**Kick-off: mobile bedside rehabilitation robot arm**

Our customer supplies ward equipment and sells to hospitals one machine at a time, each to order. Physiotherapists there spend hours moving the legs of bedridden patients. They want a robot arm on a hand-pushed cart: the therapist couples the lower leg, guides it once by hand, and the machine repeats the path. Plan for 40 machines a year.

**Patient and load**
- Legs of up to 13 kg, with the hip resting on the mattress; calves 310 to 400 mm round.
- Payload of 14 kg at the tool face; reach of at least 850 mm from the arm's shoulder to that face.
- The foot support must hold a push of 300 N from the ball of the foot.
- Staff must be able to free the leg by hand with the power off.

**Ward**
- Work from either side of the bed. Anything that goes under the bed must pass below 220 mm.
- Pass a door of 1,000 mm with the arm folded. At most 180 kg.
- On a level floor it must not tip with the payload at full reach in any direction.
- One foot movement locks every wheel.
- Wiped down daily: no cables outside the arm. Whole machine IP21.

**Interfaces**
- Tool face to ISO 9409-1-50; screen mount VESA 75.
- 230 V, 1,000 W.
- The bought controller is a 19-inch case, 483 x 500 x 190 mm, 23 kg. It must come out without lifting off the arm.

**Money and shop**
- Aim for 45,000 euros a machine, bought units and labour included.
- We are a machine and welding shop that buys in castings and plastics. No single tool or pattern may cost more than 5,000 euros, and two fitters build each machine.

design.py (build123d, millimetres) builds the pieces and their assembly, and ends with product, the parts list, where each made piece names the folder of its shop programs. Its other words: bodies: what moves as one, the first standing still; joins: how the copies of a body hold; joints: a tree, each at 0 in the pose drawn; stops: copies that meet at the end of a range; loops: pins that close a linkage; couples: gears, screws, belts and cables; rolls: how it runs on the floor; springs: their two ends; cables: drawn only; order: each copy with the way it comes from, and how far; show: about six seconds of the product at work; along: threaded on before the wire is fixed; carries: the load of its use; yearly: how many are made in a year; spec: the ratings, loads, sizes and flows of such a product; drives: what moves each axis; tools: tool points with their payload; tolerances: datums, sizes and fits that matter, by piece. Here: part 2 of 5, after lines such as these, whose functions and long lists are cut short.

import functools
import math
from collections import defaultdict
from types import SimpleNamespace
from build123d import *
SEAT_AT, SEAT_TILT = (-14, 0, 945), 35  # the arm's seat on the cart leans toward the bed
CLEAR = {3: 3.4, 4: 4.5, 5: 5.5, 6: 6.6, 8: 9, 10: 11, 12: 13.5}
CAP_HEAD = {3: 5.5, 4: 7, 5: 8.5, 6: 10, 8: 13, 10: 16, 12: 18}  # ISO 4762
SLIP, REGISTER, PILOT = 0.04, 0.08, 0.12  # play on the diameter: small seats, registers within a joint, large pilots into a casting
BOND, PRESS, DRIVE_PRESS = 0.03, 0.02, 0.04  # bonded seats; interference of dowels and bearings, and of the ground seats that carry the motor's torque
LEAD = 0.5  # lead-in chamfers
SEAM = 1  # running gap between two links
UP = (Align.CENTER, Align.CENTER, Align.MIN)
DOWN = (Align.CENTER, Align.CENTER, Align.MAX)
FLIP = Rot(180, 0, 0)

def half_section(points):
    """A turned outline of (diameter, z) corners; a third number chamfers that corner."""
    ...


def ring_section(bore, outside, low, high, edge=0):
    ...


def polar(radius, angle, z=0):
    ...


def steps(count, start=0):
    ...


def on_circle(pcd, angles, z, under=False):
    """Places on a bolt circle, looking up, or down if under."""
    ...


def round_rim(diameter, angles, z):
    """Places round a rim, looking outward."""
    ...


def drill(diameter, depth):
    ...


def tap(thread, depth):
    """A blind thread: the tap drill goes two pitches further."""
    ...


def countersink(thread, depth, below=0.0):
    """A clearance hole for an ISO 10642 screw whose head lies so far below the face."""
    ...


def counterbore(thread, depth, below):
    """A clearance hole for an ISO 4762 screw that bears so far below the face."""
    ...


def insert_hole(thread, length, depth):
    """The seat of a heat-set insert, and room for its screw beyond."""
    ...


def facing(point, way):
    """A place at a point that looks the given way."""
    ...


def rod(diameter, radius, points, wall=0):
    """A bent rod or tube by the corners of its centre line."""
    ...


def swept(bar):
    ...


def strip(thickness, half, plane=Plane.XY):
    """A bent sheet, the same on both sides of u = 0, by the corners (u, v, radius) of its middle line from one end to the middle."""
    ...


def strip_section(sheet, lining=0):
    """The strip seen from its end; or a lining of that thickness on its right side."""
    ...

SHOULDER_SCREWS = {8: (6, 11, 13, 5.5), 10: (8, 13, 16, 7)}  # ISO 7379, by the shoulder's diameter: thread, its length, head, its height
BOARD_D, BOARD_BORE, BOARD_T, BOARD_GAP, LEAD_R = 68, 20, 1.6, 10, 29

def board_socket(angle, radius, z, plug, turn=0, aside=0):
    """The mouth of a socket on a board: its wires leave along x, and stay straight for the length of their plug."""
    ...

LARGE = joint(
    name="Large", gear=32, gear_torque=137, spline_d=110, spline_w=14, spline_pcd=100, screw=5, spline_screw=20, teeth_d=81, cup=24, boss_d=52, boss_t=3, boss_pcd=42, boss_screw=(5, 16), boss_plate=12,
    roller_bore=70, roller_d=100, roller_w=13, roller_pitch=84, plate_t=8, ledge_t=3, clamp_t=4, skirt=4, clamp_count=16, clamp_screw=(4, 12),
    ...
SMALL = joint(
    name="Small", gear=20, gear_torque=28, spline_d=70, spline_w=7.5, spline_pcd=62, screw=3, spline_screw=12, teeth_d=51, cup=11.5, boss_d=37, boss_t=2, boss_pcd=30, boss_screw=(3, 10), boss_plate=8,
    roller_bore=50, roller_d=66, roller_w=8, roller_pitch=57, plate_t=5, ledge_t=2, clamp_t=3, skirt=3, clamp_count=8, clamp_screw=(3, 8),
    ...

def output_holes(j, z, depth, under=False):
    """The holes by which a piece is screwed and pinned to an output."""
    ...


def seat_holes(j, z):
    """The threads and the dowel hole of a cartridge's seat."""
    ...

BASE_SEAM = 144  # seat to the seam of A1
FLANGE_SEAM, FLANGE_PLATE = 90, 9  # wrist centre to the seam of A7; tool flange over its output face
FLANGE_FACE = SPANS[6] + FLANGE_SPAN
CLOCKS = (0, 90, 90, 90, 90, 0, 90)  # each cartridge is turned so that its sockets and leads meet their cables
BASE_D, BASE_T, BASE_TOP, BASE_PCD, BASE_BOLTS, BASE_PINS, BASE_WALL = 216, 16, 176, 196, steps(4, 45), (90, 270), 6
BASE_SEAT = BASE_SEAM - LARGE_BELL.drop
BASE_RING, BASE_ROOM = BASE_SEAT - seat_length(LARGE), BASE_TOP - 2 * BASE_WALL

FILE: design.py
@functools.cache
def make_arm_base():
    top = BASE_SEAM - SEAM / 2
    with BuildPart() as base:
        revolve(half_section([(BASE_ROOM, 0, 1), (BASE_D, 0, 1), (BASE_D, BASE_T, 1), (BASE_TOP, BASE_T), (BASE_TOP, top, LEAD), (LARGE.mouth, top, LEAD), (LARGE.mouth, BASE_SEAT), (LARGE.pilot, BASE_SEAT, 1),
                              (LARGE.pilot, BASE_RING), (BASE_ROOM, BASE_RING - 8)]), Axis.Z)
        with Locations(on_circle(BASE_PCD, BASE_BOLTS, 0, under=True)):
            drill(10, BASE_T)
        with Locations(on_circle(BASE_PCD, BASE_PINS, 0, under=True)):
            drill(8.3, BASE_T)  # the pins guide the arm down; its screws hold it by friction
        with Locations(Rot(0, 0, 180)):
            seat_holes(LARGE, BASE_SEAT)
    return base.part


# ---------------------------------------------------------------- Tool flange: z runs from its face toward the brace, x away from the grip
FLANGE_D, FLANGE_BORE, FLANGE_SHOULDER, FLANGE_RING = 104, 84, -5, 7
FLANGE_BACK = FLANGE_SEAM - FLANGE_FACE + SEAM / 2
FLANGE_PCD, POCKET_ANGLES, POCKET_FLOOR, POCKET_W = 96, steps(8, 22.5), -14.5, 11
ISO_PILOT, ISO_PCD, ISO_RECESS, ISO_PIN = 63, 50, 31.5, 6  # ISO 9409-1-50-7-M6
FLANGE_SCREW_SEAT = -4.5


@functools.cache
def make_flange_ring():
    """Its back is the running face of the seal of A7, so its threads are blind."""
    with BuildPart() as ring:
        revolve(ring_section(FLANGE_BORE, FLANGE_D, FLANGE_BACK, FLANGE_BACK + FLANGE_RING, LEAD), Axis.Z)
        with Locations(on_circle(FLANGE_PCD, POCKET_ANGLES, FLANGE_BACK + FLANGE_RING)):
            tap(3, 4.8)
    return ring.part


def flange_pockets():
    with BuildSketch(Plane.XY.offset(POCKET_FLOOR)) as pockets:
        with PolarLocations(FLANGE_PCD / 2 + 6, len(POCKET_ANGLES), POCKET_ANGLES[0]):
            RectangleRounded(20, POCKET_W, 3.5)
    return pockets.sketch


@functools.cache
def make_tool_flange():
    back = FLANGE_BACK + FLANGE_RING
    with BuildPart() as flange:
        revolve(half_section([(FLANGE_BORE, back, LEAD), (FLANGE_D, back, LEAD), (FLANGE_D, FLANGE_SHOULDER, 3), (ISO_PILOT - SLIP, FLANGE_SHOULDER), (ISO_PILOT - SLIP, 0, LEAD), (ISO_RECESS, 0, LEAD),
                              (ISO_RECESS, FLANGE_SHOULDER), (SMALL.spigot, FLANGE_SHOULDER), (SMALL.spigot, -FLANGE_PLATE, LEAD), (FLANGE_BORE, -FLANGE_PLATE)]), Axis.Z)
        extrude(flange_pockets(), amount=-POCKET_FLOOR, mode=Mode.SUBTRACT)
        with Locations(on_circle(FLANGE_PCD, POCKET_ANGLES, POCKET_FLOOR)):
            drill(CLEAR[3], POCKET_FLOOR - back)
        with Locations(Rot(0, 0, CLOCKS[6])):
            output_holes(SMALL, 0, FLANGE_PLATE)
            with Locations(on_circle(SMALL.out_pcd, SMALL.out_angles, 0)):
                drill(CAP_HEAD[SMALL.out_screw[0]] + 1, -FLANGE_SCREW_SEAT)
        with Locations(on_circle(ISO_PCD, steps(8)[1:], 0)):
            drill(6, FLANGE_PLATE)
        with Locations((ISO_PCD / 2, 0, 0)):
            drill(ISO_PIN - PRESS, FLANGE_PLATE)
    return flange.part


# ---------------------------------------------------------------- Head: light band, grip and press-on coupling
HEAD_D, HEAD_SPIGOT, HEAD_ROOM = 78, 68, 58
CAP_LIP, CAP_T, LIGHT_FROM, LIGHT_TO, HEAD_FLOOR, HEAD_END, HEAD_LENGTH = 3.5, 8, 18, 24, 46, 72, 78
TIE_SCREWS, TIE_SEAT, TIE_SCREW = steps(4, 45), 57, (6, 65)  # they draw the body and the cap together onto the tool flange
SPIGOT_SCREWS, SPIGOT_SCREW_Z, LIGHTS = steps(4, 45), 13, steps(12)
LIGHT_BOARD_D, LIGHT_NOTCH, LIGHT_POST, LIGHT_POST_PCD, LIGHT_POSTS = 54, 7.5, 20, 34, steps(3, 0)
LIGHT_SOCKETS = {"trunk": board_socket(180, 8, BOARD_T + 2.2, 3, 180), "buttons": board_socket(180, 12, -2.2, 3)}
PIN_D, PIN_GROOVE, PIN_TIP, PIN_SHANK = 20, 13, 53, 16
LATCH_W, LATCH_T, LATCH_PLAY, LATCH_THROW, LATCH_TAIL, LATCH_SLOT_END, LATCH_STOP = 30, 5, 0.2, 4, -23, -33, (0, 19)
LATCH = Rot(0, 0, 180)  # the latch's own y points to its button: to the left, seen from the grip
LATCH_SPRING = SimpleNamespace(outer=4.5, wire=0.6, coils=10, free=21, fitted=16)
BUTTON_W, BUTTON_TOP, BUTTON_BACK, BUTTON_SCREW = 22, 47.5, 27, (0, 31.5)
BUTTON_POCKET = HEAD_D / 2 - BUTTON_BACK + LATCH_THROW + 0.5
PIN_PLAY, PIN_CATCH = 0.15, (HEAD_END - LATCH_T - LATCH_PLAY, HEAD_END + 0.4)
PIN_HOOK, HOOK_DEPTH, HOOK_PLAY, HOOK_POCKET = 16.8, 1, 0.2, 22.6  # the pin's rim is undercut to this diameter, and sinks into the slide's pocket under load; the brace is drawn lifted
PLATE_SCREW_PCD, PLATE_SCREWS, INDEX_PCD, INDEX_ANGLES = 64, (20, 160, 200, 340), 46, steps(4, 45)
GRIP_Z, GRIP_FACE, GRIP_STUB, GRIP_REACH, GRIP_LEAN, GRIP_D, GRIP_BORE, GRIP_LENGTH = 50, -35, 30, 92, 18, 34, 15, 120
GRIP_WIRE, GRIP_SCREW, GRIP_PIN = 40.5, 51, 60.5  # levels of the wire way, the screw and the dowel
GRIP_SCREW_SEAT = GRIP_FACE - 50
GRIP_AXIS = Pos(-GRIP_REACH, 0, GRIP_Z) * Rot(0, 180 + GRIP_LEAN, 0)
GRIP_SEATS = [Pos(0, 0, GRIP_LENGTH), Pos(GRIP_D / 2 - 3, 0, GRIP_LENGTH - 42) * Rot(0, 90, 0)]
GRIP_BUTTONS, GRIP_FLOOR = [GRIP_AXIS * seat for seat in GRIP_SEATS], 11
GRIP_SCREWS = [facing((7.5, y, GRIP_LENGTH - 24), (1, 0, 0)) for y in (11, -11)]
PUSH_D, PUSH_PITCH, PUSH_THREAD, PUSH_BEZEL, PUSH_DEPTH = 16, 1, 8, 21, 14  # the buttons are screwed into the grip by their M16 x 1 threads
PUSH_TAPPED = (PUSH_THREAD + 2 * PUSH_PITCH, 16)  # in the end, and across into the bore


def grip_place(z, x=GRIP_FACE):
    return facing((x, 0, z), (-1, 0, 0))


@functools.cache
def make_head_cap():
    with BuildPart() as cap:
        revolve(half_section([(ISO_PILOT, -CAP_LIP, LEAD), (HEAD_D, -CAP_LIP, 1), (HEAD_D, LIGHT_FROM, 0.3), (HEAD_SPIGOT, LIGHT_FROM, LEAD), (HEAD_SPIGOT, CAP_T), (24, CAP_T, 1), (24, 0, 1), (ISO_PILOT, 0)]), Axis.Z)
        with Locations(on_circle(ISO_PCD, TIE_SCREWS, CAP_T)):
            drill(CLEAR[TIE_SCREW[0]], CAP_T)
        with Locations(on_circle(ISO_PCD, [0], CAP_T)):
            drill(ISO_PIN + 0.05, CAP_T)
        with Locations(round_rim(HEAD_D, SPIGOT_SCREWS, SPIGOT_SCREW_Z)):
            countersink(3, 6, 0.3)
    return cap.part


@functools.cache
def make_light_band():
    with BuildPart() as band:
        revolve(ring_section(HEAD_SPIGOT + 0.2, HEAD_D, LIGHT_FROM + 0.3, LIGHT_TO), Axis.Z)  # the head's load passes it by
    return band.part


def latch_slot():
    with BuildSketch(Plane.XY.offset(HEAD_END)) as slot:
        with Locations((0, LATCH_SLOT_END)):
            RectangleRounded(LATCH_W + LATCH_PLAY, HEAD_D + 2, 6, align=(Align.CENTER, Align.MIN))
    return LATCH * slot.sketch


def button_pocket():
    with BuildSketch(Plane.XZ.offset(-HEAD_D / 2)) as pocket:
        with Locations((0, BUTTON_TOP - 0.3)):
            RectangleRounded(BUTTON_W + 0.6, 32, 4.3, align=(Align.CENTER, Align.MIN))
    return LATCH * pocket.sketch


@functools.cache
def make_head_body():
    with BuildPart() as body:
        revolve(half_section([(0, HEAD_FLOOR), (HEAD_ROOM, HEAD_FLOOR), (HEAD_ROOM, CAP_T), (HEAD_SPIGOT - REGISTER, CAP_T, LEAD), (HEAD_SPIGOT - REGISTER, LIGHT_TO), (HEAD_D, LIGHT_TO, 0.3), (HEAD_D, HEAD_END, 0.3),
                              (PIN_D, HEAD_END), (PIN_D, PIN_TIP - 2), (0, PIN_TIP - 2)]), Axis.Z)
        extrude(latch_slot(), amount=-LATCH_T - LATCH_PLAY, mode=Mode.SUBTRACT)
        extrude(button_pocket(), amount=BUTTON_POCKET, mode=Mode.SUBTRACT)
        with Locations(grip_place(GRIP_Z, -HEAD_D / 2)):
            drill(GRIP_STUB + 0.4, HEAD_D / 2 + GRIP_FACE)
        with Locations(grip_place(GRIP_WIRE)):
            drill(5, 7)
        with Locations(grip_place(GRIP_SCREW)):
            tap(6, 12)
        with Locations(grip_place(GRIP_PIN)):
            drill(4 - PRESS, 6)
        with Locations(round_rim(HEAD_SPIGOT, SPIGOT_SCREWS, SPIGOT_SCREW_Z)):
            drill(3, 6)
        with Locations(round_rim(HEAD_SPIGOT, LIGHTS, (LIGHT_FROM + LIGHT_TO) / 2)):
            drill(4, 6)
        with Locations(on_circle(LIGHT_POST_PCD, LIGHT_POSTS, HEAD_FLOOR, under=True)):
            tap(3, 7)
        with Locations(on_circle(ISO_PCD, TIE_SCREWS, HEAD_END)):
            counterbore(TIE_SCREW[0], HEAD_END - HEAD_FLOOR, HEAD_END - TIE_SEAT)
        with Locations(on_circle(PLATE_SCREW_PCD, PLATE_SCREWS, HEAD_END)):
            tap(4, 8)
        with Locations(LATCH * Pos(*LATCH_STOP, HEAD_END - LATCH_T - LATCH_PLAY)):
            drill(3 - PRESS, 5.1)
    return body.part


@functools.cache
def make_head_plate():
    with BuildPart() as plate:
        revolve(half_section([(PIN_D, HEAD_END), (HEAD_D, HEAD_END, 0.3), (HEAD_D, HEAD_LENGTH, 1), (PIN_D, HEAD_LENGTH, 1)]), Axis.Z)
        with Locations(on_circle(PLATE_SCREW_PCD, PLATE_SCREWS, HEAD_LENGTH)):
            countersink(4, HEAD_LENGTH - HEAD_END, 0.2)
        with Locations(on_circle(INDEX_PCD, INDEX_ANGLES, HEAD_LENGTH)):
            drill(6.2, HEAD_LENGTH - HEAD_END)
    return plate.part


@functools.cache
def make_latch_slide():
    """Its spring draws the far edge of the big hole into the pin's groove; the pin's cone pushes it aside. Under load the pin's rim sinks into the pocket behind that edge, and blocks the slide until the brace is lifted."""
    with BuildPart() as slide:
        with BuildSketch(Plane.XY.offset(HEAD_END)):
            with Locations((0, LATCH_TAIL)):
                RectangleRounded(LATCH_W, BUTTON_BACK - LATCH_TAIL, 2, align=(Align.CENTER, Align.MIN))
                RectangleRounded(BUTTON_W - 6, 35.5 - LATCH_TAIL, 2, align=(Align.CENTER, Align.MIN))
                RectangleRounded(LATCH_SPRING.outer + 0.7, 2 * (LATCH_SLOT_END + LATCH_SPRING.fitted - LATCH_TAIL), 1.6, mode=Mode.SUBTRACT)
            with Locations((0, LATCH_THROW - 0.3)):
                Circle(PIN_D / 2 + 0.6, mode=Mode.SUBTRACT)
            with Locations((LATCH_STOP[0], LATCH_STOP[1] + LATCH_THROW / 2)):
                SlotCenterToCenter(LATCH_THROW - 0.4, 3.4, rotation=90, mode=Mode.SUBTRACT)
        extrude(amount=-LATCH_T)
        with BuildSketch(Plane.XY.offset(HEAD_END - LATCH_T)):
            Circle(HOOK_POCKET / 2)
            Circle(PIN_HOOK / 2 - HOOK_PLAY, mode=Mode.SUBTRACT)
        extrude(amount=HOOK_DEPTH, mode=Mode.SUBTRACT)
        with Locations((*BUTTON_SCREW, HEAD_END)):
            countersink(3, LATCH_T, 0.2)
    return slide.part


@functools.cache
def make_latch_button():
    with BuildPart() as button:
        with BuildSketch(Plane.XZ.offset(-BUTTON_BACK)):
            with Locations((0, BUTTON_TOP)):
                RectangleRounded(BUTTON_W, HEAD_END - 0.3 - BUTTON_TOP, 4, align=(Align.CENTER, Align.MIN))
        extrude(amount=-20)
        Cylinder(HEAD_D / 2, HEAD_END, align=UP, mode=Mode.INTERSECT)
        with Locations((0, 0, HEAD_END - LATCH_T)):
            Box(LATCH_W, 2 * 35.7, LATCH_T, align=UP, mode=Mode.SUBTRACT)
        with Locations((*BUTTON_SCREW, HEAD_END - LATCH_T)):
            insert_hole(3, 6, 9)
    return button.part


@functools.cache
def make_latch_spring():
    with BuildPart() as spring:
        revolve(ring_section(LATCH_SPRING.outer - 2 * LATCH_SPRING.wire, LATCH_SPRING.outer, 0, LATCH_SPRING.fitted), Axis.Z)
    return spring.part


def in_grip(z, x):
    """A place on the stem's side of the grip, looking toward the head."""
    return GRIP_AXIS.inverse() * grip_place(z, x) * FLIP


@functools.cache
def make_grip():
    """Along its own axis, from the centre of its round end."""
    with BuildPart() as grip:
        Cylinder(GRIP_D / 2, GRIP_LENGTH, align=UP)
        fillet(grip.edges().group_by(Axis.Z)[-1], 5)
        Sphere(GRIP_D / 2)
        point = GRIP_BORE / 2 * math.tan(math.radians(31))
        revolve(half_section([(0, GRIP_FLOOR - point), (GRIP_BORE, GRIP_FLOOR), (GRIP_BORE, GRIP_LENGTH), (0, GRIP_LENGTH)]), Axis.Z, mode=Mode.SUBTRACT)
        for seat, depth in zip(GRIP_SEATS, PUSH_TAPPED):
            with Locations(seat):
                drill(PUSH_D, depth)
        with Locations(GRIP_SEATS[1]):
            Cylinder(PUSH_BEZEL / 2 + 0.5, 5, align=UP, mode=Mode.SUBTRACT)
        with Locations(GRIP_SCREWS):
            Cylinder(CAP_HEAD[3] / 2 + 0.25, GRIP_D / 2, align=UP, mode=Mode.SUBTRACT)
            tap(3, 7)
        with Locations(in_grip(GRIP_Z, GRIP_SCREW_SEAT)):
            Cylinder(GRIP_STUB / 2 + 0.1, GRIP_D, align=UP, mode=Mode.SUBTRACT)
        with Locations(in_grip(GRIP_WIRE, GRIP_SCREW_SEAT)):
            drill(5, 12)
        with Locations(in_grip(GRIP_SCREW, GRIP_SCREW_SEAT)):
            drill(CAP_HEAD[6] + 0.5, GRIP_D)
    return grip.part


@functools.cache
def make_grip_stem():
    """Along z from its face on the head; +x is toward the brace."""
    length = GRIP_FACE - GRIP_SCREW_SEAT
    with BuildPart() as stem:
        revolve(ring_section(0, GRIP_STUB, 0, length, 0.3), Axis.Z)
        for level, diameter, depth in ((GRIP_WIRE, 5, length), (GRIP_SCREW, CLEAR[6], length), (GRIP_PIN, 4.1, 7)):
            with Locations(Pos(level - GRIP_Z, 0) * FLIP):
                drill(diameter, depth)
    return stem.part


@functools.cache
def make_push_button():
    with BuildPart() as button:
        revolve(half_section([(0, -PUSH_DEPTH), (PUSH_D - 3, -PUSH_DEPTH), (PUSH_D - 3, -PUSH_THREAD), (PUSH_D, -PUSH_THREAD, 0.5), (PUSH_D, 0), (PUSH_BEZEL, 0), (PUSH_BEZEL, 5, 1), (15, 5), (15, 8, 1.5), (0, 8)]), Axis.Z)
    return button.part


@functools.cache
def make_light_board():
    with BuildPart() as board:
        with BuildSketch():
            Circle(LIGHT_BOARD_D / 2)
            with Locations(*[polar(LIGHT_POST_PCD / 2, angle) for angle in LIGHT_POSTS]):
                Circle(3.2 / 2, mode=Mode.SUBTRACT)
            with Locations(*[polar(ISO_PCD / 2, angle) for angle in TIE_SCREWS]):
                Circle(LIGHT_NOTCH / 2, mode=Mode.SUBTRACT)
        extrude(amount=BOARD_T)
    return board.part


# ---------------------------------------------------------------- Leg brace: z as on the tool flange, x toward the patient's foot
BRACE_INDEX = 90  # the peg holds the leg across the grip; with the cart on the bed's other side, the brace is coupled half a turn round
DISC_TOP, PIN_FILLET = HEAD_LENGTH + 0.1, 0.6
BLOCK_L, BLOCK_W, BLOCK_TOP, BLOCK_FOOT, BLOCK_ROUND = 80, 70, 86, 114, 8
BLOCK_SCREWS = [(x, y) for x in (-30, 30) for y in (-10, 10)]
SHIN_FROM, SHIN_TO, SHIN_W, SHIN_T, SHIN_PAD = -95, 145, 114, 6, 10
SHIN_POCKETS, SHIN_POCKET_W, SHIN_SKIN = [(-88, -46), (46, 88), (94, 138)], 66, 2  # under the pad
CUFF_FROM, CUFF_TO, CUFF_SLOT, CUFF_FLAP = -85, 135, (40, 47), 215
CUFF_T, CUFF_SIDE, TAPE_T, BINDING = 4, 55, 1.5, (8, 1)
FLAP_Y = CUFF_SIDE + CUFF_T + 2 * TAPE_T
CUFF_FOLDS = [(FLAP_Y, 109.8, 6), (42.5, 109.8, 6), (42.5, 130, 20), (CUFF_SIDE, 158, 30), (CUFF_SIDE, 250, 52)]
CUFF = strip(CUFF_T, [(FLAP_Y, CUFF_FLAP), *CUFF_FOLDS], Plane.YZ.offset(CUFF_FROM))
FLAP_EDGE = [(CUFF_FROM - 1, 125), (CUFF_FROM + 20, 180), (CUFF_FROM + 130, CUFF_FLAP - 1), (CUFF_TO - 14, 190), (CUFF_TO + 1, 125)]
# The loops run all round the leg, from one flap's hooks to the other's: on calves of 280 to 450 round (385 as drawn) each flap grips with 24 or more of its 50
TAPE_W, TAPE_X, HOOK_FROM, HOOK_L = 150, 40, 136, 50
LOOP_PATH = strip(CUFF_T, [(FLAP_Y, HOOK_FROM - 1), *CUFF_FOLDS], Plane.YZ.offset(TAPE_X - TAPE_W / 2))
ROD_D, ROD_Y, ROD_Z, ROD_FROM, ROD_BEND, ROD_LOCK, ROD_FLAT, ROD_TRAVEL = 12, 24, 101, -24, 178, 0, 1.5, (-28, 16)
CUP_W, CUP_FROM, CUP_TOP, CUP_BOTTOM, CUP_ROUND, CUP_HEEL, CUP_WALL = 130, 232, 192, 275, 60, 22, 5
EYE_D, EYE_T, EYE_SOCKET, PIVOT_PLAY = 30, 22, 6, 0.1
HEEL_PAD = strip(4, [(CUP_W / 2 - CUP_WALL - 2, CUP_BOTTOM - CUP_ROUND - 1), (CUP_W / 2 - CUP_WALL - 2, CUP_BOTTOM - CUP_WALL - 2, CUP_ROUND - CUP_WALL - 2)], Plane.YZ.offset(CUP_FROM - 4))
ANKLE = Vector(255, CUP_W / 2 + PIVOT_PLAY + EYE_T / 2, 205)
ROD_KNEE = Vector(216, ANKLE.Y, 147)
ROD_ENTRY = (ROD_KNEE - ANKLE).normalized()
SIDE_RODS = {side: rod(ROD_D, 25, [(p.X, side * p.Y, p.Z) for p in (Vector(ROD_FROM, ROD_Y, ROD_Z), Vector(ROD_BEND, ROD_Y, ROD_Z), ROD_KNEE, ANKLE + ROD_ENTRY * (EYE_D / 2 - EYE_SOCKET))]) for side in (1, -1)}
SOLE_X, SOLE_T, SOLE_W, SOLE_TOE, SOLE_HEEL, SOLE_RIM, RIM_END = 300, 3, 114, 10, 172, 32, 120  # feet of 240 to 295, and to 110 wide
SOLE = strip(SOLE_T, [((SOLE_W + SOLE_T) / 2, SOLE_X - SOLE_RIM), ((SOLE_W + SOLE_T) / 2, SOLE_X - SOLE_T / 2, 5.5)], Plane((0, 0, SOLE_HEEL), (0, 1, 0), (0, 0, -1)))
RAIL_D, RAIL_X, RAIL_Y, RAIL_FROM, RAIL_TO = 8, 309, 50, 22, 220
BAR_T, BAR_W, BAR_POCKET_W, BAR_WALL = 18, 124, 58, 3.5  # the two wide bars are hollowed from the foot's side
TOE_BAR, ARCH_BAR, INDEX_BAR, HEEL_BAR = (57, 71), (93, 117), (152, 170), (194, 236)
BAR_SCREWS, HEEL_SCREWS = (-28, 0, 28), [(y, 222) for y in (-38, 38)]
ANKLE_BOSSES = [facing((ANKLE.X, side * CUP_W / 2, ANKLE.Z), (0, side, 0)) for side in (1, -1)]
HEEL_BOSSES = [facing((SOLE_X, y, z), (1, 0, 0)) for y, z in HEEL_SCREWS]
ARCH_PIVOT, ARCH_EAR, ARCH_REACH, ARCH_RISE, ARCH_W, ARCH_T = Vector(280, 75, sum(ARCH_BAR) / 2), 11, 88, 30, 24, 5
ARCH_PIVOTS = [facing((ARCH_PIVOT.X, side * ARCH_PIVOT.Y, ARCH_PIVOT.Z), (0, side, 0)) for side in (1, -1)]
ARCH_Y, ARCH_WASHER = ARCH_PIVOT.Y + 0.25 + ARCH_T / 2, (8.2, 20, 4.5)
ARCH = strip(ARCH_T, [(ARCH_Y, -ARCH_W / 2), (ARCH_Y, ARCH_REACH - ARCH_T / 2, 50)], Plane.XY.offset(-ARCH_W / 2))
ARCH_WAY = Vector(-math.cos(math.radians(ARCH_RISE)), 0, -math.sin(math.radians(ARCH_RISE)))
ARCH_PLACE = Location(Plane((ARCH_PIVOT.X, 0, ARCH_PIVOT.Z), (0, 1, 0), Vector(0, 1, 0).cross(ARCH_WAY)))
ARCH_CROWN = Vector(ARCH_PIVOT.X, 0, ARCH_PIVOT.Z) + ARCH_WAY * ARCH_REACH
CLEVIS_AT, CLEVIS_D, CLEVIS_W, LINK_EYE_T, LINK_SOCKET = Vector(58, 0, 98), 22, 34, 12, 5
CLEVIS_SLOT = LINK_EYE_T + 2 * PIVOT_PLAY
LINK_KNEE = Vector(87, 0, 59)
LINK_ENTRY = (LINK_KNEE - CLEVIS_AT).normalized()
LINK_SPIGOT, STAY_BOSS_D, STAY_BOSS_L, STAY_BOSS_FLOOR, STAY_SCREW = 10, 22, 22, 12, (8, 16)  # the boss takes 15 N m from a push of 300 N on the ball of the foot
LINK_END = CLEVIS_AT + LINK_ENTRY * (CLEVIS_D / 2 - LINK_SOCKET)
TOP_LINK = rod(ROD_D, 25, [LINK_END, LINK_KNEE, ARCH_CROWN + ARCH_WAY * 42, ARCH_CROWN + ARCH_WAY * STAY_BOSS_FLOOR])
STRAP_W, STRAP_T, STRAP_SLOT, STRAP_BAR, STRAP_SEAM = 25, 2, (27, 4), 6, (12, 16)  # each strap's place lies on the edge of its slots, round which it folds
INSTEP_STRAP, TOE_STRAP = (CUP_W - 2 * CUP_WALL, CUP_WALL, 81), (SOLE_W, SOLE_T, 30)
INSTEP_PLACE = Location(Plane((262, 0, 174), (0, 1, 0), Vector(0, 1, 0).cross(Vector(-2, 0, -3))))
TOE_PLACE = Location(Plane((SOLE_X - SOLE_RIM + STRAP_BAR, 0, SOLE_TOE + 70), (0, 1, 0), (0, 0, 1)))


@functools.cache
def make_coupling_pin():
    pin, (catch, neck) = PIN_D - PIN_PLAY, PIN_CATCH
    root = catch - HOOK_DEPTH - LATCH_PLAY
    with BuildPart() as stud:
        revolve(half_section([(0, PIN_TIP), (8, PIN_TIP), (pin, catch - 3), (pin, catch), (PIN_HOOK, catch), (PIN_HOOK, root), (PIN_GROOVE, root), (PIN_GROOVE, neck), (pin, neck), (pin, DISC_TOP), (PIN_SHANK - SLIP, DISC_TOP),
                              (PIN_SHANK - SLIP, BLOCK_TOP + 8, LEAD), (0, BLOCK_TOP + 8)]), Axis.Z)
        fillet(stud.edges().filter_by(GeomType.CIRCLE).filter_by_position(Axis.Z, DISC_TOP, DISC_TOP).sort_by(SortBy.RADIUS)[0], PIN_FILLET)
        with Locations((0, 0, BLOCK_TOP + 8)):
            tap(8, 14)
    return stud.part


@functools.cache
def make_coupling_disc():
    with BuildPart() as disc:
        revolve(half_section([(PIN_SHANK, DISC_TOP, PIN_FILLET + 0.1), (HEAD_D - 2, DISC_TOP, 1), (HEAD_D - 2, BLOCK_TOP - 4), (BLOCK_W - 2 * BLOCK_ROUND + 8, BLOCK_TOP), (PIN_SHANK, BLOCK_TOP, LEAD)]), Axis.Z)
        with Locations(on_circle(INDEX_PCD, INDEX_ANGLES[:1], BLOCK_TOP)):
            drill(6 + SLIP, BLOCK_TOP - DISC_TOP)
    return disc.part


@functools.cache
def make_brace_block():
    with BuildPart() as block:
        with Locations((0, 0, BLOCK_TOP)):
            Box(BLOCK_L, BLOCK_W, BLOCK_FOOT - BLOCK_TOP, align=UP)
        fillet(block.edges().filter_by(Axis.X).group_by(Axis.Z)[0], BLOCK_ROUND)
        with Locations(Pos(0, 0, BLOCK_TOP) * FLIP):
            drill(PIN_SHANK, 9)
        with Locations(on_circle(INDEX_PCD, INDEX_ANGLES[:1], BLOCK_TOP, under=True)):
            drill(6 - PRESS, 7)
        with Locations((0, 0, BLOCK_FOOT)):
            counterbore(8, 20, 11)
        with Locations([(x, y, BLOCK_FOOT) for x, y in BLOCK_SCREWS]):
            tap(5, 8)
        for side in (1, -1):
            with Locations(facing((BLOCK_L / 2, side * ROD_Y, ROD_Z), (1, 0, 0))):
                drill(ROD_D + 0.1, BLOCK_L)
            with Locations(facing((ROD_LOCK, side * BLOCK_W / 2, ROD_Z), (0, side, 0))):
                drill(6, BLOCK_W / 2 - ROD_Y)
        with Locations(facing((BLOCK_L / 2, 0, CLEVIS_AT.Z), (1, 0, 0))):
            tap(5, 12)
    return block.part


def shin_pocket(start, stop):
    with BuildSketch(Plane.XY.offset(BLOCK_FOOT + SHIN_T)) as pocket, Locations(((start + stop) / 2, 0)):
        RectangleRounded(stop - start, SHIN_POCKET_W, 8.5)
    return pocket.sketch


@functools.cache
def make_shin_plate():
    with BuildPart() as plate:
        with BuildSketch(Plane.XY.offset(BLOCK_FOOT)):
            with Locations(((SHIN_FROM + SHIN_TO) / 2, 0)):
                RectangleRounded(SHIN_TO - SHIN_FROM, SHIN_W, 8)
            with Locations([((CUFF_FROM + CUFF_TO) / 2, side * sum(CUFF_SLOT) / 2) for side in (1, -1)]):
                SlotCenterToCenter(CUFF_TO - CUFF_FROM - 1, CUFF_SLOT[1] - CUFF_SLOT[0], mode=Mode.SUBTRACT)
        extrude(amount=SHIN_T)
        for span in SHIN_POCKETS:
            extrude(shin_pocket(*span), amount=SHIN_SKIN - SHIN_T, mode=Mode.SUBTRACT)
        with Locations([(x, y, BLOCK_FOOT + SHIN_T) for x, y in BLOCK_SCREWS]):
            countersink(5, SHIN_T)
    return plate.part


@functools.cache
def make_shin_pad():
    with BuildPart() as pad:
        with BuildSketch(Plane.XY.offset(BLOCK_FOOT + SHIN_T)):
            with Locations(((SHIN_FROM + SHIN_TO) / 2, 0)):
                RectangleRounded(SHIN_TO - SHIN_FROM + 16, 2 * CUFF_SLOT[0] - 2, 14)
        extrude(amount=SHIN_PAD)
    return pad.part

@functools.cache
def make_cuff():
    """Padded fabric; its ends go up through the shin plate, are laid back, and close on hook-and-loop tape."""
    with BuildPart() as cuff:
        extrude(strip_section(CUFF), amount=CUFF_TO - CUFF_FROM)
        for side in (1, -1):
            with BuildSketch(Plane.XZ.offset(side * FLAP_Y)):
                Polygon(*FLAP_EDGE, (CUFF_TO + 1, CUFF_FLAP + 1), (CUFF_FROM - 1, CUFF_FLAP + 1), align=None)
            extrude(amount=CUFF.t / 2 + 0.2, both=True, mode=Mode.SUBTRACT)
    return cuff.part


@functools.cache
def make_flap_binding():
    with BuildPart() as binding:  # only the face of the tape that is folded round the edge
        with BuildSketch(Plane.XZ):
            flap = Polygon(*reversed(FLAP_EDGE), (CUFF_FROM - 1, BLOCK_TOP), (CUFF_TO + 1, BLOCK_TOP), align=None)
            add(Face(flap.face().outer_wire().offset_2d(-BINDING[0], Kind.INTERSECTION)), mode=Mode.SUBTRACT)
            with Locations((CUFF_FROM, BLOCK_FOOT + SHIN_T)):
                Rectangle(CUFF_TO - CUFF_FROM, CUFF_FLAP, align=(Align.MIN, Align.MIN), mode=Mode.INTERSECT)
        extrude(amount=BINDING[1] / 2, both=True)
    return binding.part


@functools.cache
def make_hook_tape():
    with BuildPart() as tape:
        Box(TAPE_W, TAPE_T, HOOK_L, align=UP)
    return tape.part


@functools.cache
def make_loop_tape():
    with BuildPart() as tape:
        extrude(strip_section(LOOP_PATH, TAPE_T), amount=TAPE_W)
    return tape.part


def rod_flat(side):
    """The set screw bears on this flat, and the flat's ends stop the rod on it."""
    with BuildSketch(Plane.XZ.offset(-side * (ROD_Y + ROD_D / 2))) as flat:
        with Locations((ROD_LOCK - sum(ROD_TRAVEL) / 2, ROD_Z)):
            RectangleRounded(ROD_TRAVEL[1] - ROD_TRAVEL[0] + 6, 2 * ROD_D, 5)
    return flat.sketch


@functools.cache
def make_side_rod(side):
    with BuildPart() as bar:
        swept(SIDE_RODS[side])
        extrude(rod_flat(side), amount=ROD_FLAT, both=True, mode=Mode.SUBTRACT)
    return bar.part


@functools.cache
def make_rod_eye():
    with BuildPart() as eye:
        revolve(ring_section(0, EYE_D, -EYE_T / 2, EYE_T / 2, 1), Axis.Z)
        with Locations((0, 0, EYE_T / 2)):
            drill(10.1, EYE_T)
            drill(SHOULDER_SCREWS[10][2] + 1, EYE_T - 16 + 2 * PIVOT_PLAY)
        with Locations(round_rim(EYE_D, [0], 0)):
            drill(ROD_D + 0.1, EYE_SOCKET)
    return eye.part


def cup_body(wall):
    """The heel's bowl, or the room inside its wall; it runs on past the ears."""
    with BuildPart() as bowl:
        with BuildSketch(Plane.YZ.offset(CUP_FROM)) as across:
            with Locations((0, CUP_BOTTOM - wall)):
                Rectangle(CUP_W - 2 * wall, CUP_BOTTOM - RIM_END, align=(Align.CENTER, Align.MAX))
            fillet(across.vertices().group_by(Axis.Y)[-1], CUP_ROUND - wall)
        extrude(amount=SOLE_X - CUP_FROM - wall)
        fillet(bowl.faces().sort_by(Axis.X)[-1].edges().sort_by(Axis.Z)[1:], CUP_HEEL - wall)
    return bowl.part


def strap_slots(place):
    with Locations(place):
        Box(2 * CUP_W, STRAP_SLOT[1], STRAP_SLOT[0], align=(Align.CENTER, Align.MAX, Align.CENTER), mode=Mode.SUBTRACT)


@functools.cache
def make_heel_cup():
    with BuildPart() as cup:
        add(cup_body(0))
        add(cup_body(CUP_WALL), mode=Mode.SUBTRACT)
        ears = sorted((p.X, p.Z) for p in [(INSTEP_PLACE * Pos(0, STRAP_BAR, w)).position for w in (24, -22)])
        with BuildSketch(Plane.XZ) as side_view:
            Polygon((SOLE_X + 1, CUP_BOTTOM + 1), (CUP_FROM, CUP_BOTTOM + 1), (CUP_FROM, CUP_TOP), *ears, (SOLE_X - CUP_HEEL + 8, CUP_TOP), (SOLE_X + 1, CUP_TOP), align=None)
            fillet([corner for corner in side_view.vertices() if corner.Y < CUP_BOTTOM and corner.X < SOLE_X], 7)
        extrude(amount=CUP_W, both=True, mode=Mode.INTERSECT)
        strap_slots(INSTEP_PLACE)
        with Locations(ANKLE_BOSSES):
            Cylinder(9, 14, align=DOWN)
            insert_hole(8, 12, 14)
        with Locations(HEEL_BOSSES):
            Cylinder(6, 12, align=DOWN)
            insert_hole(5, 10, 12)
    return cup.part


@functools.cache
def make_heel_pad():
    with BuildPart() as pad:
        extrude(strip_section(HEEL_PAD), amount=SOLE_X - CUP_HEEL - HEEL_PAD.plane.origin.X)
    return pad.part


@functools.cache
def make_foot_rail():
    with BuildPart() as rail:
        revolve(ring_section(0, RAIL_D, RAIL_FROM, RAIL_TO, 1), Axis.Z)
    return rail.part


@functools.cache
def make_sole_plate():
    with BuildPart() as plate:
        extrude(strip_section(SOLE), amount=SOLE_HEEL - SOLE_TOE)
        edge, root = SOLE_X - SOLE_RIM, SOLE_X - SOLE_T - 6
        with BuildSketch(Plane.XZ) as side_view:
            Polygon((SOLE_X + 1, SOLE_TOE), (SOLE_X + 1, SOLE_HEEL), (root, SOLE_HEEL), (root, RIM_END), (edge + 12, RIM_END), (edge, RIM_END - 20), (edge, SOLE_TOE + 48), (edge + 12, SOLE_TOE), align=None)
            fillet([corner for corner in side_view.vertices() if corner.X < root - 1], 11)
        extrude(amount=BAR_W, both=True, mode=Mode.INTERSECT)
        for side, towards in ((1, Align.MIN), (-1, Align.MAX)):  # the rims end before the instep
            with Locations((SOLE_X, side * (SOLE_W / 2 - 5), RIM_END)):
                Box(3 * SOLE_RIM, SOLE_RIM, SOLE_HEEL, align=(Align.CENTER, towards, Align.MIN), mode=Mode.SUBTRACT)
        strap_slots(TOE_PLACE)
        with Locations([facing((SOLE_X - SOLE.t, y, sum(bar) / 2), (-1, 0, 0)) for y in BAR_SCREWS for bar in (TOE_BAR, INDEX_BAR)]):
            countersink(4, SOLE.t)
    return plate.part


def crossbar(levels):
    with BuildSketch(Plane.XY.offset(levels[0])) as outline:
        with Locations((SOLE_X, 0)):
            RectangleRounded(BAR_T, BAR_W, 7, align=(Align.MIN, Align.CENTER))
    extrude(outline.sketch, amount=levels[1] - levels[0])


def bar_pocket(levels):
    with BuildSketch(Plane.YZ.offset(SOLE_X)) as pocket, Locations((0, sum(levels) / 2)):
        RectangleRounded(BAR_POCKET_W, levels[1] - levels[0] - 2 * BAR_WALL, 5.5)
    return pocket.sketch


def on_rails(z):
    return [Pos(RAIL_X, side * RAIL_Y, z) for side in (1, -1)]


def on_bar(levels, ys):
    return [facing((SOLE_X + BAR_T, y, sum(levels) / 2), (1, 0, 0)) for y in ys]


@functools.cache
def make_sole_bar(clamped):
    """The two bars by which the sole plate slides on the rails; the one at the heel end takes the clamping knobs."""
    levels = INDEX_BAR if clamped else TOE_BAR
    with BuildPart() as bar:
        crossbar(levels)
        with Locations(on_rails(levels[1])):
            drill(RAIL_D + 0.1, levels[1] - levels[0])
        with Locations(on_bar(levels, BAR_SCREWS)):
            drill(4, BAR_T)
        if clamped:
            with Locations(on_bar(levels, (RAIL_Y, -RAIL_Y))):
                drill(5, SOLE_X + BAR_T - RAIL_X)
    return bar.part


@functools.cache
def make_heel_bar():
    with BuildPart() as bar:
        crossbar(HEEL_BAR)
        extrude(bar_pocket(HEEL_BAR), amount=BAR_T - BAR_WALL, mode=Mode.SUBTRACT)
        with Locations([place * FLIP for place in on_rails(HEEL_BAR[0])]):
            drill(RAIL_D + BOND, RAIL_TO - HEEL_BAR[0])
        with Locations([facing((SOLE_X + BAR_T, y, z), (1, 0, 0)) for y, z in HEEL_SCREWS]):
            counterbore(5, BAR_T, 3)
    return bar.part


@functools.cache
def make_arch_bar():
    with BuildPart() as bar:
        with BuildSketch(Plane.XY.offset(ARCH_BAR[0])) as outline:
            with Locations((SOLE_X + BAR_T, 0)):
                Rectangle(SOLE_X + BAR_T - ARCH_PIVOT.X + 8, 2 * ARCH_PIVOT.Y, align=(Align.MAX, Align.CENTER))
            with Locations((SOLE_X + 0.5, 0)):
                Rectangle(SOLE_RIM * 2, 2 * (ARCH_PIVOT.Y - ARCH_EAR), align=(Align.MAX, Align.CENTER), mode=Mode.SUBTRACT)
            fillet([corner for corner in outline.vertices() if corner.X > ARCH_PIVOT.X], 6.5)
        extrude(amount=ARCH_BAR[1] - ARCH_BAR[0])
        extrude(bar_pocket(ARCH_BAR), amount=BAR_T - BAR_WALL, mode=Mode.SUBTRACT)
        with Locations(on_rails(ARCH_BAR[1])):
            drill(RAIL_D + 0.1, ARCH_BAR[1] - ARCH_BAR[0])
        with Locations(on_bar(ARCH_BAR, (RAIL_Y, -RAIL_Y))):
            drill(5, SOLE_X + BAR_T - RAIL_X)
        with Locations(ARCH_PIVOTS):
            drill(6, ARCH_EAR)
    return bar.part


@functools.cache
def make_arch():
    with BuildPart() as arch:
        extrude(strip_section(ARCH), amount=ARCH_W)
        fillet(arch.edges().filter_by(Axis.X).group_by(Axis.Y)[0], ARCH_W / 2 - 1)
        with Locations([facing((side * (ARCH_Y + ARCH_T / 2), 0, 0), (side, 0, 0)) for side in (1, -1)]):
            drill(8.1, ARCH_T)
        with Locations(facing((0, ARCH_REACH, 0), (0, 1, 0))):
            drill(CLEAR[STAY_SCREW[0]], ARCH_T)
    return arch.part


@functools.cache
def make_top_link():
    with BuildPart() as link:
        swept(TOP_LINK)
        with BuildSketch(Plane(LINK_END, z_dir=LINK_ENTRY)):
            Circle(TOP_LINK.d)
            Circle(LINK_SPIGOT / 2, mode=Mode.SUBTRACT)
        extrude(amount=LINK_SOCKET, mode=Mode.SUBTRACT)
    return link.part


@functools.cache
def make_stay_boss():
    """Welded on the top link's end; its wide face is screwed to the arch's crown."""
    with BuildPart() as boss:
        revolve(half_section([(0, 0), (STAY_BOSS_D, 0, 0.3), (STAY_BOSS_D, 4), (TOP_LINK.d + 5, STAY_BOSS_L), (0, STAY_BOSS_L)]), Axis.Z)
        with Locations((0, 0, STAY_BOSS_L)):
            drill(TOP_LINK.d + 0.1, STAY_BOSS_L - STAY_BOSS_FLOOR)
            drill(STAY_SCREW[0], STAY_BOSS_L)
    return boss.part


@functools.cache
def make_link_eye():
    with BuildPart() as eye:
        revolve(ring_section(0, CLEVIS_D, -LINK_EYE_T / 2, LINK_EYE_T / 2, LEAD), Axis.Z)
        Hole(8.1 / 2)
        with Locations(round_rim(CLEVIS_D, [0], 0)):
            drill(LINK_SPIGOT + 0.1, LINK_SOCKET)
    return eye.part


@functools.cache
def make_clevis():
    web = CLEVIS_AT.X - CLEVIS_D / 2 - 1
    with BuildPart() as clevis:
        with BuildSketch(Plane.XZ):
            with Locations((CLEVIS_AT.X, CLEVIS_AT.Z)):
                Circle(CLEVIS_D / 2)
                Rectangle(CLEVIS_AT.X - BLOCK_L / 2, CLEVIS_D, align=(Align.MAX, Align.CENTER))
        extrude(amount=CLEVIS_W / 2, both=True)
        with Locations((web, 0, CLEVIS_AT.Z)):
            Box(2 * CLEVIS_D, CLEVIS_SLOT, 2 * CLEVIS_D, align=(Align.MIN, Align.CENTER, Align.CENTER), mode=Mode.SUBTRACT)
        with Locations(facing((web, 0, CLEVIS_AT.Z), (1, 0, 0))):
            countersink(5, web - BLOCK_L / 2)
        with Locations(facing(CLEVIS_AT + Vector(0, CLEVIS_W / 2), (0, 1, 0))):
            drill(SHOULDER_SCREWS[8][2] + 1, (CLEVIS_W + CLEVIS_SLOT) / 2 - 16 + 0.3)
            drill(8.1, CLEVIS_W / 2)
            drill(6, CLEVIS_W)
    return clevis.part


@functools.cache
def make_strap(clear, wall, crown):
    """Goes over the foot and out through a slot on each side; its ends are laid back on it, one stitched, the other gripping."""
    near, far, lift = (clear - STRAP_T) / 2, (clear + STRAP_T) / 2 + wall, STRAP_T + 0.1
    rise, bend = math.radians(34), 0.55 * near
    shoulder = crown - (near - bend) * math.tan(rise)
    laid_back = [(4, crown + lift), (bend + lift * math.tan(rise / 2), crown + lift, 30 + lift), (far, shoulder + lift / math.cos(rise) - (far - near) * math.tan(rise), 12)]
    with BuildPart() as strap:
        extrude(strip_section(strip(STRAP_T, [*laid_back, (far, -1.8, 2.4), (near, -1.8, 2.4), (near, shoulder, 18), (bend, crown, 30)], Plane.XY.offset(-STRAP_W / 2))), amount=STRAP_W)
        with Locations([(side * STRAP_SEAM[0], crown + lift / 2) for side in (1, -1)]):
            Box(STRAP_SEAM[1], STRAP_T, STRAP_W)
    return strap.part


KNOB_SHANK = 9


@functools.cache
def make_clamping_knob():
    with BuildPart() as knob:
        revolve(half_section([(0, 0), (5, 0, 0.6), (5, KNOB_SHANK), (10, KNOB_SHANK), (10, KNOB_SHANK + 3), (20, KNOB_SHANK + 3, 1), (20, KNOB_SHANK + 13, 1.5), (0, KNOB_SHANK + 13)]), Axis.Z)
        with Locations((0, 0, KNOB_SHANK + 13)):
            Box(2, 20, 2, align=DOWN, mode=Mode.SUBTRACT)
    return knob.part


# ---------------------------------------------------------------- Cart, in the product's frame
BODY_FRONT, BODY_REAR, BODY_W, BODY_ROUND, BODY_TOP, SHEET_T = -152, 202, 600, 55, 871.5, 4
BODY_L, BODY_X = BODY_REAR - BODY_FRONT, (BODY_REAR + BODY_FRONT) / 2
HEM_FRONT, HEM_SIDE, HEM_REAR, HEM_RISE = 192, 150, 212, (70, 145)
SIDE_Y, REAR_X = BODY_W / 2 - SHEET_T - 0.5, BODY_REAR - SHEET_T  # faces of the frame
SEAT = Pos(SEAT_AT) * Rot(0, -SEAT_TILT, 0)

TUBE, TUBE_WALL, TUBE_ROUND, BRACE, BRACE_WALL = 40, 3, 4, 30, 2
LEG_LOW, FLOOR_T, DECK_T, DECK_TOP = 150, 15, 12, 852
FLOOR_LOW = LEG_LOW + TUBE
FLOOR_TOP, DECK_LOW = FLOOR_LOW + FLOOR_T, DECK_TOP - DECK_T
FRONT_POST_X, REAR_POST_X, POST_Y = -75, 98, SIDE_Y - TUBE / 2
BRACE_SPAN, BRACE_LEVELS = REAR_POST_X - FRONT_POST_X - TUBE, (340, 530)
REAR_CASTOR, FRONT_CASTOR, LEG_END = Vector(240, 236), Vector(-705, 343), 26
LEG_SPAN = (FRONT_CASTOR - REAR_CASTOR).length
STILE_T, STILE_SPAN, STILE_ROWS, STILE_LEVELS, HOOD_SCREW_Z = 5, 26, 15, (250, 520, 790), 861.5  # span and rows in degrees from the seam
CORNER, DOOR_SEAM = Vector(BODY_REAR - BODY_ROUND, BODY_W / 2 - BODY_ROUND), 33  # the door's seams lie so many degrees round the rear corners, and the controller passes between the stiles
STILE_PLACES = [Pos(CORNER.X, side * CORNER.Y) * Rot(0, 0, side * DOOR_SEAM) for side in (1, -1)]
PLATE_L, PLATE_W, PLATE_T, PLATE_HOLE, CHEEK_Y, CHEEK_T = 230, 230, 20, 60, 95, 10
SLEEVE_D, HANDLE_Z, HANDLE_PINS, BOSS_FOOT, CORD_Z = 24, 800, (19, -19), 50, 663
STEM_D, STEM_H, BRAKE_Z, BRAKE_HEX, PEDAL_Y, PEDAL_W = 28, TUBE - TUBE_WALL, LEG_LOW + 14, 11, 110, 30
LOCK_ANGLE, OVERTRAVEL = 30, 6  # a castor is locked from that angle of its cam on; the linkage loses up to 4 degrees
PEDAL_SWING = LOCK_ANGLE + OVERTRAVEL
BRAKE_SOCKET = BRAKE_HEX + 0.2  # room for drawn bar and its zinc; the set screws take up the play
LUG_T, LUG_GAP, LUG_HOLE = 8, 1, 13.5
UPRIGHT_X, UPRIGHT, FOOT_Z, FOOT_BOLTS, FOOT_WAY, FOOT_SPACER = 189, (10, 90, 60), 895, (-31, 31), 12, (8.4, 20, 10)  # the screen arm's foot stands on two spacers that pass through the hood
FOOT_X = UPRIGHT_X + FOOT_SPACER[2]
CONTROLLER, CONTROLLER_AT, CONTROLLER_FEET = (190, 483, 500), Vector(-45, 0, FLOOR_TOP), [(x, y) for x in (-70, 70) for y in (-180, 180)]
TRANSFORMER_AT, TRANSFORMER_FEET = Vector(120, -120, FLOOR_TOP), [(x, y) for x in (-48, 48) for y in (-60, 60)]
SUPPLY, SUPPLY_AT, SUPPLY_FEET = (99, 82, 30), Vector(122, 160, FLOOR_TOP), [(-27.5, 0), (27.5, 0)]
FILTER_AT, FILTER_FEET = Vector(122, 64, FLOOR_TOP), [(-37, 0), (37, 0)]
TERMINAL_AT, TERMINAL_FEET, EARTH_AT = Vector(150, -226, FLOOR_TOP), [(-6, 0), (6, 0)], Vector(150, -266, FLOOR_TOP)
EARTH_WASHER = (6.4, 11, 0.7)


def feet(at, spots):
    return [Pos(at + Vector(spot)) for spot in spots]


def on_foot(x, ys):
    return [facing((x, y, FOOT_Z), (1, 0, 0)) for y in ys]


def on_corners(turn, levels, radius=BODY_ROUND):
    """Places on both rear corners, so many degrees forward of the door's seams."""
    return [place * Rot(0, 0, side * turn) * facing((radius, 0, z), (1, 0, 0)) for side, place in zip((1, -1), STILE_PLACES) for z in levels]


def round_corner(radius, start, stop, centre=Vector()):
    """The first two corners (y, x) of a strip that begins with an arc from one angle to another."""
    end, middle = polar(radius, start) + polar(math.copysign(1, start - stop), start + 90), polar(radius / math.cos(math.radians(stop - start) / 2), (start + stop) / 2)
    return [(centre.Y + end.Y, centre.X + end.X), (round(centre.Y + middle.Y, 9), centre.X + middle.X, radius)]


def from_level(z):
    return Plane((0, 0, z), (0, 1, 0), (0, 0, -1))


STILE = strip(STILE_T, round_corner(BODY_ROUND - SHEET_T - 0.1 - STILE_T / 2, STILE_SPAN, -STILE_SPAN), from_level(BODY_TOP))  # with room for its coat


def body_outline(grow, z):
    with BuildSketch(Plane.XY.offset(z)) as outline:
        with Locations((BODY_X, 0)):
            RectangleRounded(BODY_L + 2 * grow, BODY_W + 2 * grow, BODY_ROUND + grow)
    return outline.sketch


def box_tube(plane, length, size=TUBE, wall=TUBE_WALL):
    with BuildSketch(plane) as across:
        RectangleRounded(size, size, TUBE_ROUND)
        RectangleRounded(size - 2 * wall, size - 2 * wall, TUBE_ROUND - wall, mode=Mode.SUBTRACT)
    extrude(across.sketch, amount=length)


@functools.cache
def make_floor_plate():
    """Thick enough to be the ballast; its tongue stops the pedal."""
    with BuildPart() as plate:
        with BuildSketch(Plane.XY.offset(FLOOR_LOW)):
            add(body_outline(-SHEET_T - 0.5, 0))
            with Locations((REAR_CASTOR.X - 10, PEDAL_Y)):
                RectangleRounded(100, PEDAL_W + 2 * (LUG_GAP + LUG_T) + 12, 10)
        extrude(amount=FLOOR_T)
        for at, spots, diameter in ((CONTROLLER_AT, CONTROLLER_FEET, CLEAR[6]), (TRANSFORMER_AT, TRANSFORMER_FEET, 6), (SUPPLY_AT, SUPPLY_FEET, CLEAR[3]), (FILTER_AT, FILTER_FEET, 4), (EARTH_AT, [(0, 0)], 6)):
            with Locations(feet(at, spots)):
                drill(diameter, FLOOR_T)
        with Locations(feet(TERMINAL_AT, TERMINAL_FEET)):
            tap(3, 8)
    return plate.part


@functools.cache
def make_deck_plate():
    with BuildPart() as plate:
        with BuildSketch(Plane.XY.offset(DECK_LOW)):
            with Locations(((FRONT_POST_X + REAR_POST_X) / 2, 0)):
                RectangleRounded(REAR_POST_X - FRONT_POST_X + TUBE + 16, 2 * SIDE_Y, 10)
            with Locations([(CORNER.X, side * CORNER.Y) for side in (1, -1)]):  # tongues to the stiles
                Circle(BODY_ROUND - SHEET_T - STILE_T)
            with Locations((UPRIGHT_X + 5, 0)):  # and to the screen's upright
                RectangleRounded(100, UPRIGHT[1] + 12, 10, align=(Align.MAX, Align.CENTER))
            with Locations([(10, y) for y in (-205, 205)]):
                RectangleRounded(120, 80, 20, mode=Mode.SUBTRACT)
            with Locations((10, 0)):  # the trunk passes here, and the driver for the arm's front screws
                RectangleRounded(120, 160, 20, mode=Mode.SUBTRACT)
        extrude(amount=DECK_T)
    return plate.part


@functools.cache
def make_screen_upright():
    thick, wide, high = UPRIGHT
    with BuildPart() as upright:
        with BuildSketch(Plane.YZ.offset(UPRIGHT_X)) as outline:
            with Locations((0, DECK_TOP)):
                Rectangle(wide, high, align=(Align.CENTER, Align.MIN))
            fillet(outline.vertices().group_by(Axis.Y)[-1], 10)
        extrude(amount=-thick)
        with Locations(on_foot(UPRIGHT_X, FOOT_BOLTS)):
            drill(8, thick)
        with Locations(on_foot(UPRIGHT_X, [0])):
            drill(FOOT_WAY + 2, thick)
    return upright.part


@functools.cache
def make_front_post():
    with BuildPart() as post:
        box_tube(Plane.XY.offset(FLOOR_TOP), DECK_LOW - FLOOR_TOP)
        with Locations(facing((0, TUBE / 2, FLOOR_TOP + 40), (0, 1, 0))):
            drill(5, TUBE_WALL)  # vent for welding
    return post.part


@functools.cache
def make_rear_post():
    with BuildPart() as post:
        box_tube(Plane.XY.offset(FLOOR_TOP), DECK_LOW - FLOOR_TOP)
        with Locations(facing((0, TUBE / 2, HANDLE_Z), (0, 1, 0))):
            drill(SLEEVE_D + 0.2, TUBE)
        with Locations([facing((0, TUBE / 2, HANDLE_Z + rise), (0, 1, 0)) for rise in HANDLE_PINS]):
            drill(8.1, TUBE_WALL)
        with Locations(facing((0, TUBE / 2, CORD_Z), (0, 1, 0))):
            drill(16, TUBE)
    return post.part


@functools.cache
def make_threaded_sleeve():
    with BuildPart() as sleeve:
        revolve(ring_section(0, SLEEVE_D, 0, TUBE + 8, 1), Axis.Z)
        Hole(12 / 2)
    return sleeve.part


@functools.cache
def make_side_brace():
    length = BRACE_SPAN * math.sqrt(2)
    with BuildPart() as brace:
        box_tube(Plane.XY.offset(-length / 2 - BRACE), length + 2 * BRACE, BRACE, BRACE_WALL)
        Box(BRACE_SPAN, 2 * BRACE, 3 * length, rotation=(0, -45, 0), mode=Mode.INTERSECT)
        with Locations(facing((0, BRACE / 2, 0), (0, 1, 0))):
            drill(5, BRACE_WALL)  # vent for welding
    return brace.part


@functools.cache
def make_leg():
    with BuildPart() as leg:
        box_tube(Plane.YZ.offset(-LEG_END), LEG_SPAN + 2 * LEG_END)
        for x in (0, LEG_SPAN):
            with Locations(facing((x, 0, -TUBE / 2), (0, 0, -1))):
                drill(STEM_D + 0.2, TUBE_WALL + 1)
                drill(CLEAR[8], TUBE)
            with Locations(facing((x, TUBE / 2, BRAKE_Z - LEG_LOW - TUBE / 2), (0, 1, 0))):
                drill(19, TUBE)
        with Locations([(x, 0, TUBE / 2) for x in (CAP_SCREW_X, *SKIN_SCREWS)]):
            drill(4, TUBE_WALL)
    return leg.part


@functools.cache
def make_rear_stile():
    """Its two rows of threads take the lower cover's edge with the hood, and the service door."""
    with BuildPart() as stile:
        extrude(strip_section(STILE), amount=BODY_TOP - FLOOR_TOP)
        with Locations([place for z in (*STILE_LEVELS, HOOD_SCREW_Z) for place in round_rim(2 * (BODY_ROUND - SHEET_T), (STILE_ROWS, -STILE_ROWS), z)]):
            drill(4, STILE_T + 1)
    return stile.part


@functools.cache
def make_pedal_lug():
    """One on each side of the pedal: a stamping foot bears on these, not on the brake rod's span."""
    with BuildPart() as lug:
        with BuildSketch():
            Circle(14)
            Rectangle(28, FLOOR_LOW - BRAKE_Z, align=(Align.CENTER, Align.MIN))
            Circle(LUG_HOLE / 2, mode=Mode.SUBTRACT)
        extrude(amount=LUG_T / 2, both=True)
    return lug.part


@functools.cache
def make_cheek():
    under = [(SEAT * Pos(along, 0, -PLATE_T)).position for along in (-PLATE_L / 2 + 15, PLATE_L / 2 - 10)]
    with BuildPart() as cheek:
        with BuildSketch(Plane.XZ):
            Polygon((under[0].X, DECK_TOP), (REAR_POST_X + 10, DECK_TOP), (under[1].X, under[1].Z), (under[0].X, under[0].Z), align=None)
            with Locations((40, DECK_TOP + 52)):
                Circle(28, mode=Mode.SUBTRACT)
        extrude(amount=CHEEK_T / 2, both=True)
    return cheek.part


@functools.cache
def make_arm_plate():
    with BuildPart() as plate:
        with BuildSketch():
            RectangleRounded(PLATE_L, PLATE_W, 20)
            Circle(PLATE_HOLE / 2, mode=Mode.SUBTRACT)
        extrude(amount=-PLATE_T)
        with Locations(on_circle(BASE_PCD, BASE_BOLTS, 0)):
            drill(CLEAR[10], PLATE_T)
        with Locations(on_circle(BASE_PCD, BASE_PINS, 0)):
            drill(8 - PRESS, 12)
    return plate.part


@functools.cache
def make_tube_plug():
    with BuildPart() as plug:
        with BuildSketch():
            RectangleRounded(TUBE, TUBE, TUBE_ROUND)
        extrude(amount=4)
        chamfer(plug.edges().group_by(Axis.Z)[-1], 1.5)
        with BuildSketch():
            RectangleRounded(TUBE - 2 * TUBE_WALL, TUBE - 2 * TUBE_WALL, 2)
            RectangleRounded(TUBE - 2 * TUBE_WALL - 4, TUBE - 2 * TUBE_WALL - 4, 1, mode=Mode.SUBTRACT)
        extrude(amount=-10)
    return plug.part


# Rounded covers over the legs. A leg's own x runs from its rear castor to its front one, and y of the far leg toward the cart's middle
LEGS = {side: Location(Plane((REAR_CASTOR.X, side * REAR_CASTOR.Y, LEG_LOW + TUBE / 2), (FRONT_CASTOR.X - REAR_CASTOR.X, side * (FRONT_CASTOR.Y - REAR_CASTOR.Y), 0))) for side in (1, -1)}
SKIN_T, SKIN_DEPTH, SKIN_ROUND, SKIN_DRAFT, SKIN_OUT, SKIN_IN = 3, 54, 14, 3, 31, 77  # inside
SKIN_FROM, SKIN_NOSE, NOSE_ROUND, CAP_TAIL, CAP_TO, HEAD_WAY = 365, 54, 36, 50, 70, 16
SKIN_SCREWS, CAP_SCREW_X = (470, LEG_SPAN - 60), 24


def leg_skin(start, stop, inner, plan_round, wall, depth=SKIN_DEPTH):
    """The room under a cover of the far leg, grown by a wall."""
    with BuildPart() as room:
        with BuildSketch(Plane.XY.offset(TUBE / 2 + wall)), Locations(((start + stop) / 2, (inner - SKIN_OUT) / 2)):
            RectangleRounded(stop - start + 2 * wall, inner + SKIN_OUT + 2 * wall, plan_round + wall)
        extrude(amount=-depth - wall, taper=-SKIN_DRAFT)
        fillet(room.edges().group_by(Axis.Z)[-1], SKIN_ROUND + wall)
    return room.part


def front_skin(wall, depth=SKIN_DEPTH):
    return leg_skin(SKIN_FROM - 2 * NOSE_ROUND, LEG_SPAN + SKIN_NOSE, SKIN_IN, NOSE_ROUND, wall, depth)


def body_seen_from_leg(grow):
    return LEGS[1].inverse() * body_outline(grow, FLOOR_TOP)


@functools.cache
def make_leg_cover(side):
    with BuildPart() as shell:
        add(front_skin(SKIN_T))
        add(front_skin(0), mode=Mode.SUBTRACT)
        split(bisect_by=Plane.YZ.offset(SKIN_FROM))
        extrude(body_seen_from_leg(1), amount=-2 * SKIN_DEPTH, mode=Mode.SUBTRACT)
        with Locations((LEG_SPAN, 0, TUBE / 2 + SKIN_T)):
            drill(HEAD_WAY, SKIN_T)
        with Locations([(x, 0, TUBE / 2 + SKIN_T) for x in SKIN_SCREWS]):
            drill(SHEET_HOLE, SKIN_T)
        if side < 0:
            mirror(about=Plane.XZ, mode=Mode.REPLACE)
    return shell.part


@functools.cache
def make_corner_cap(side):
    """Over a leg's rear end."""
    with BuildPart() as shell:
        for wall, mode in ((SKIN_T, Mode.ADD), (0, Mode.SUBTRACT)):
            add(leg_skin(-CAP_TAIL, CAP_TO + 2 * SKIN_OUT, SKIN_OUT, SKIN_OUT - 1, wall), mode=mode)
        split(bisect_by=Plane.YZ.offset(CAP_TO), keep=Keep.BOTTOM)
        extrude(body_seen_from_leg(1 - SHEET_T), amount=-2 * SKIN_DEPTH, mode=Mode.SUBTRACT)
        with BuildSketch(Plane.XZ), Locations((-SKIN_OUT * math.tan(math.radians(LEG_SPLAY)), BRAKE_Z - LEG_LOW - TUBE)):  # over the brake rod
            SlotCenterToCenter(TUBE, HEAD_WAY + 2, rotation=90)
        extrude(amount=-2 * SKIN_OUT, mode=Mode.SUBTRACT)
        with Locations((0, 0, TUBE / 2 + SKIN_T)):
            drill(HEAD_WAY, SKIN_T)
            with Locations((CAP_SCREW_X, 0)):
                drill(CLEAR[4], SKIN_T)
        if side < 0:
            mirror(about=Plane.XZ, mode=Mode.REPLACE)
    return shell.part


# Castors, with the origin under the leg. The pedal's hexagon rod locks the rear pair, and the front pair through levers and tie rods along the legs
WHEEL_D, WHEEL_W, WHEEL_GAP, CASTOR_TRAIL, AXLE_D, CAM_D, CAM_L = 125, 26, 28, 40, 12, 16, 20
AXLE = Pos(CASTOR_TRAIL, 0, WHEEL_D / 2 - LEG_LOW)
ROD_OUT, LEVER_IN, LEVER_T, LEVER_ARM, LEVER_HUB, LEVER_TIP = TUBE / 2 + 2, 46, 10, 28, 26, 14  # the rods' ends and the levers, from their castor's axis; the levers hang just clear of the swivelling wheels
BRAKE_ROD_L, STUB_L = 2 * (REAR_CASTOR.Y + ROD_OUT), ROD_OUT + LEVER_IN + LEVER_T + 2
STUB_BEARING_D, STUB_BEARING_WALL, STUB_BEARING_END = 25, 6, LEVER_IN - 0.5
TIE_SPAN = FRONT_CASTOR - REAR_CASTOR
LEG_SPLAY = math.degrees(math.asin(TIE_SPAN.Y / LEG_SPAN))
LEG_WALL = TUBE / 2 / math.cos(math.radians(LEG_SPLAY))  # from a castor's axis, along its cam
LEVER_EYE = polar(LEVER_ARM, PEDAL_SWING / 2 - 90)  # pressing the pedal swings it forward as far, and pushes the tie rod
ROD_END_D = 6  # bore in the ball (H7)
ROD_END_TH = 6  # thread
ROD_END_PITCH = 1  # thread pitch
ROD_END_B = 9  # ball width
ROD_END_C = 6.75  # eye width
ROD_END_HEAD = 20  # eye diameter
ROD_END_BALL = 12.7  # ball diameter
ROD_END_H = 36  # ball's centre to the end of the stud
ROD_END_TL = 22  # thread length
TIE_ENTRY, TIE_THREAD, EYE_WASHER, JAM_NUT = 13, 20, (6.4, 12, 1.6), (6, 10, 5.2)  # half a turn of a rod end sets its front cam by one degree
TIE_L = LEG_SPAN - 2 * (ROD_END_H - TIE_ENTRY)


@functools.cache
def make_castor_stem():
    with BuildPart() as stem:
        revolve(half_section([(0, -40), (18, -40), (18, -6), (44, -6, 1), (44, 0), (STEM_D, 0), (STEM_D, STEM_H, 1), (0, STEM_H)]), Axis.Z)
        with Locations((0, 0, STEM_H)):
            drill(8, 11)
        with Locations(facing((0, STEM_D, BRAKE_Z - LEG_LOW), (0, 1, 0))):
            drill(CAM_D + 0.1, 2 * STEM_D)
    return stem.part
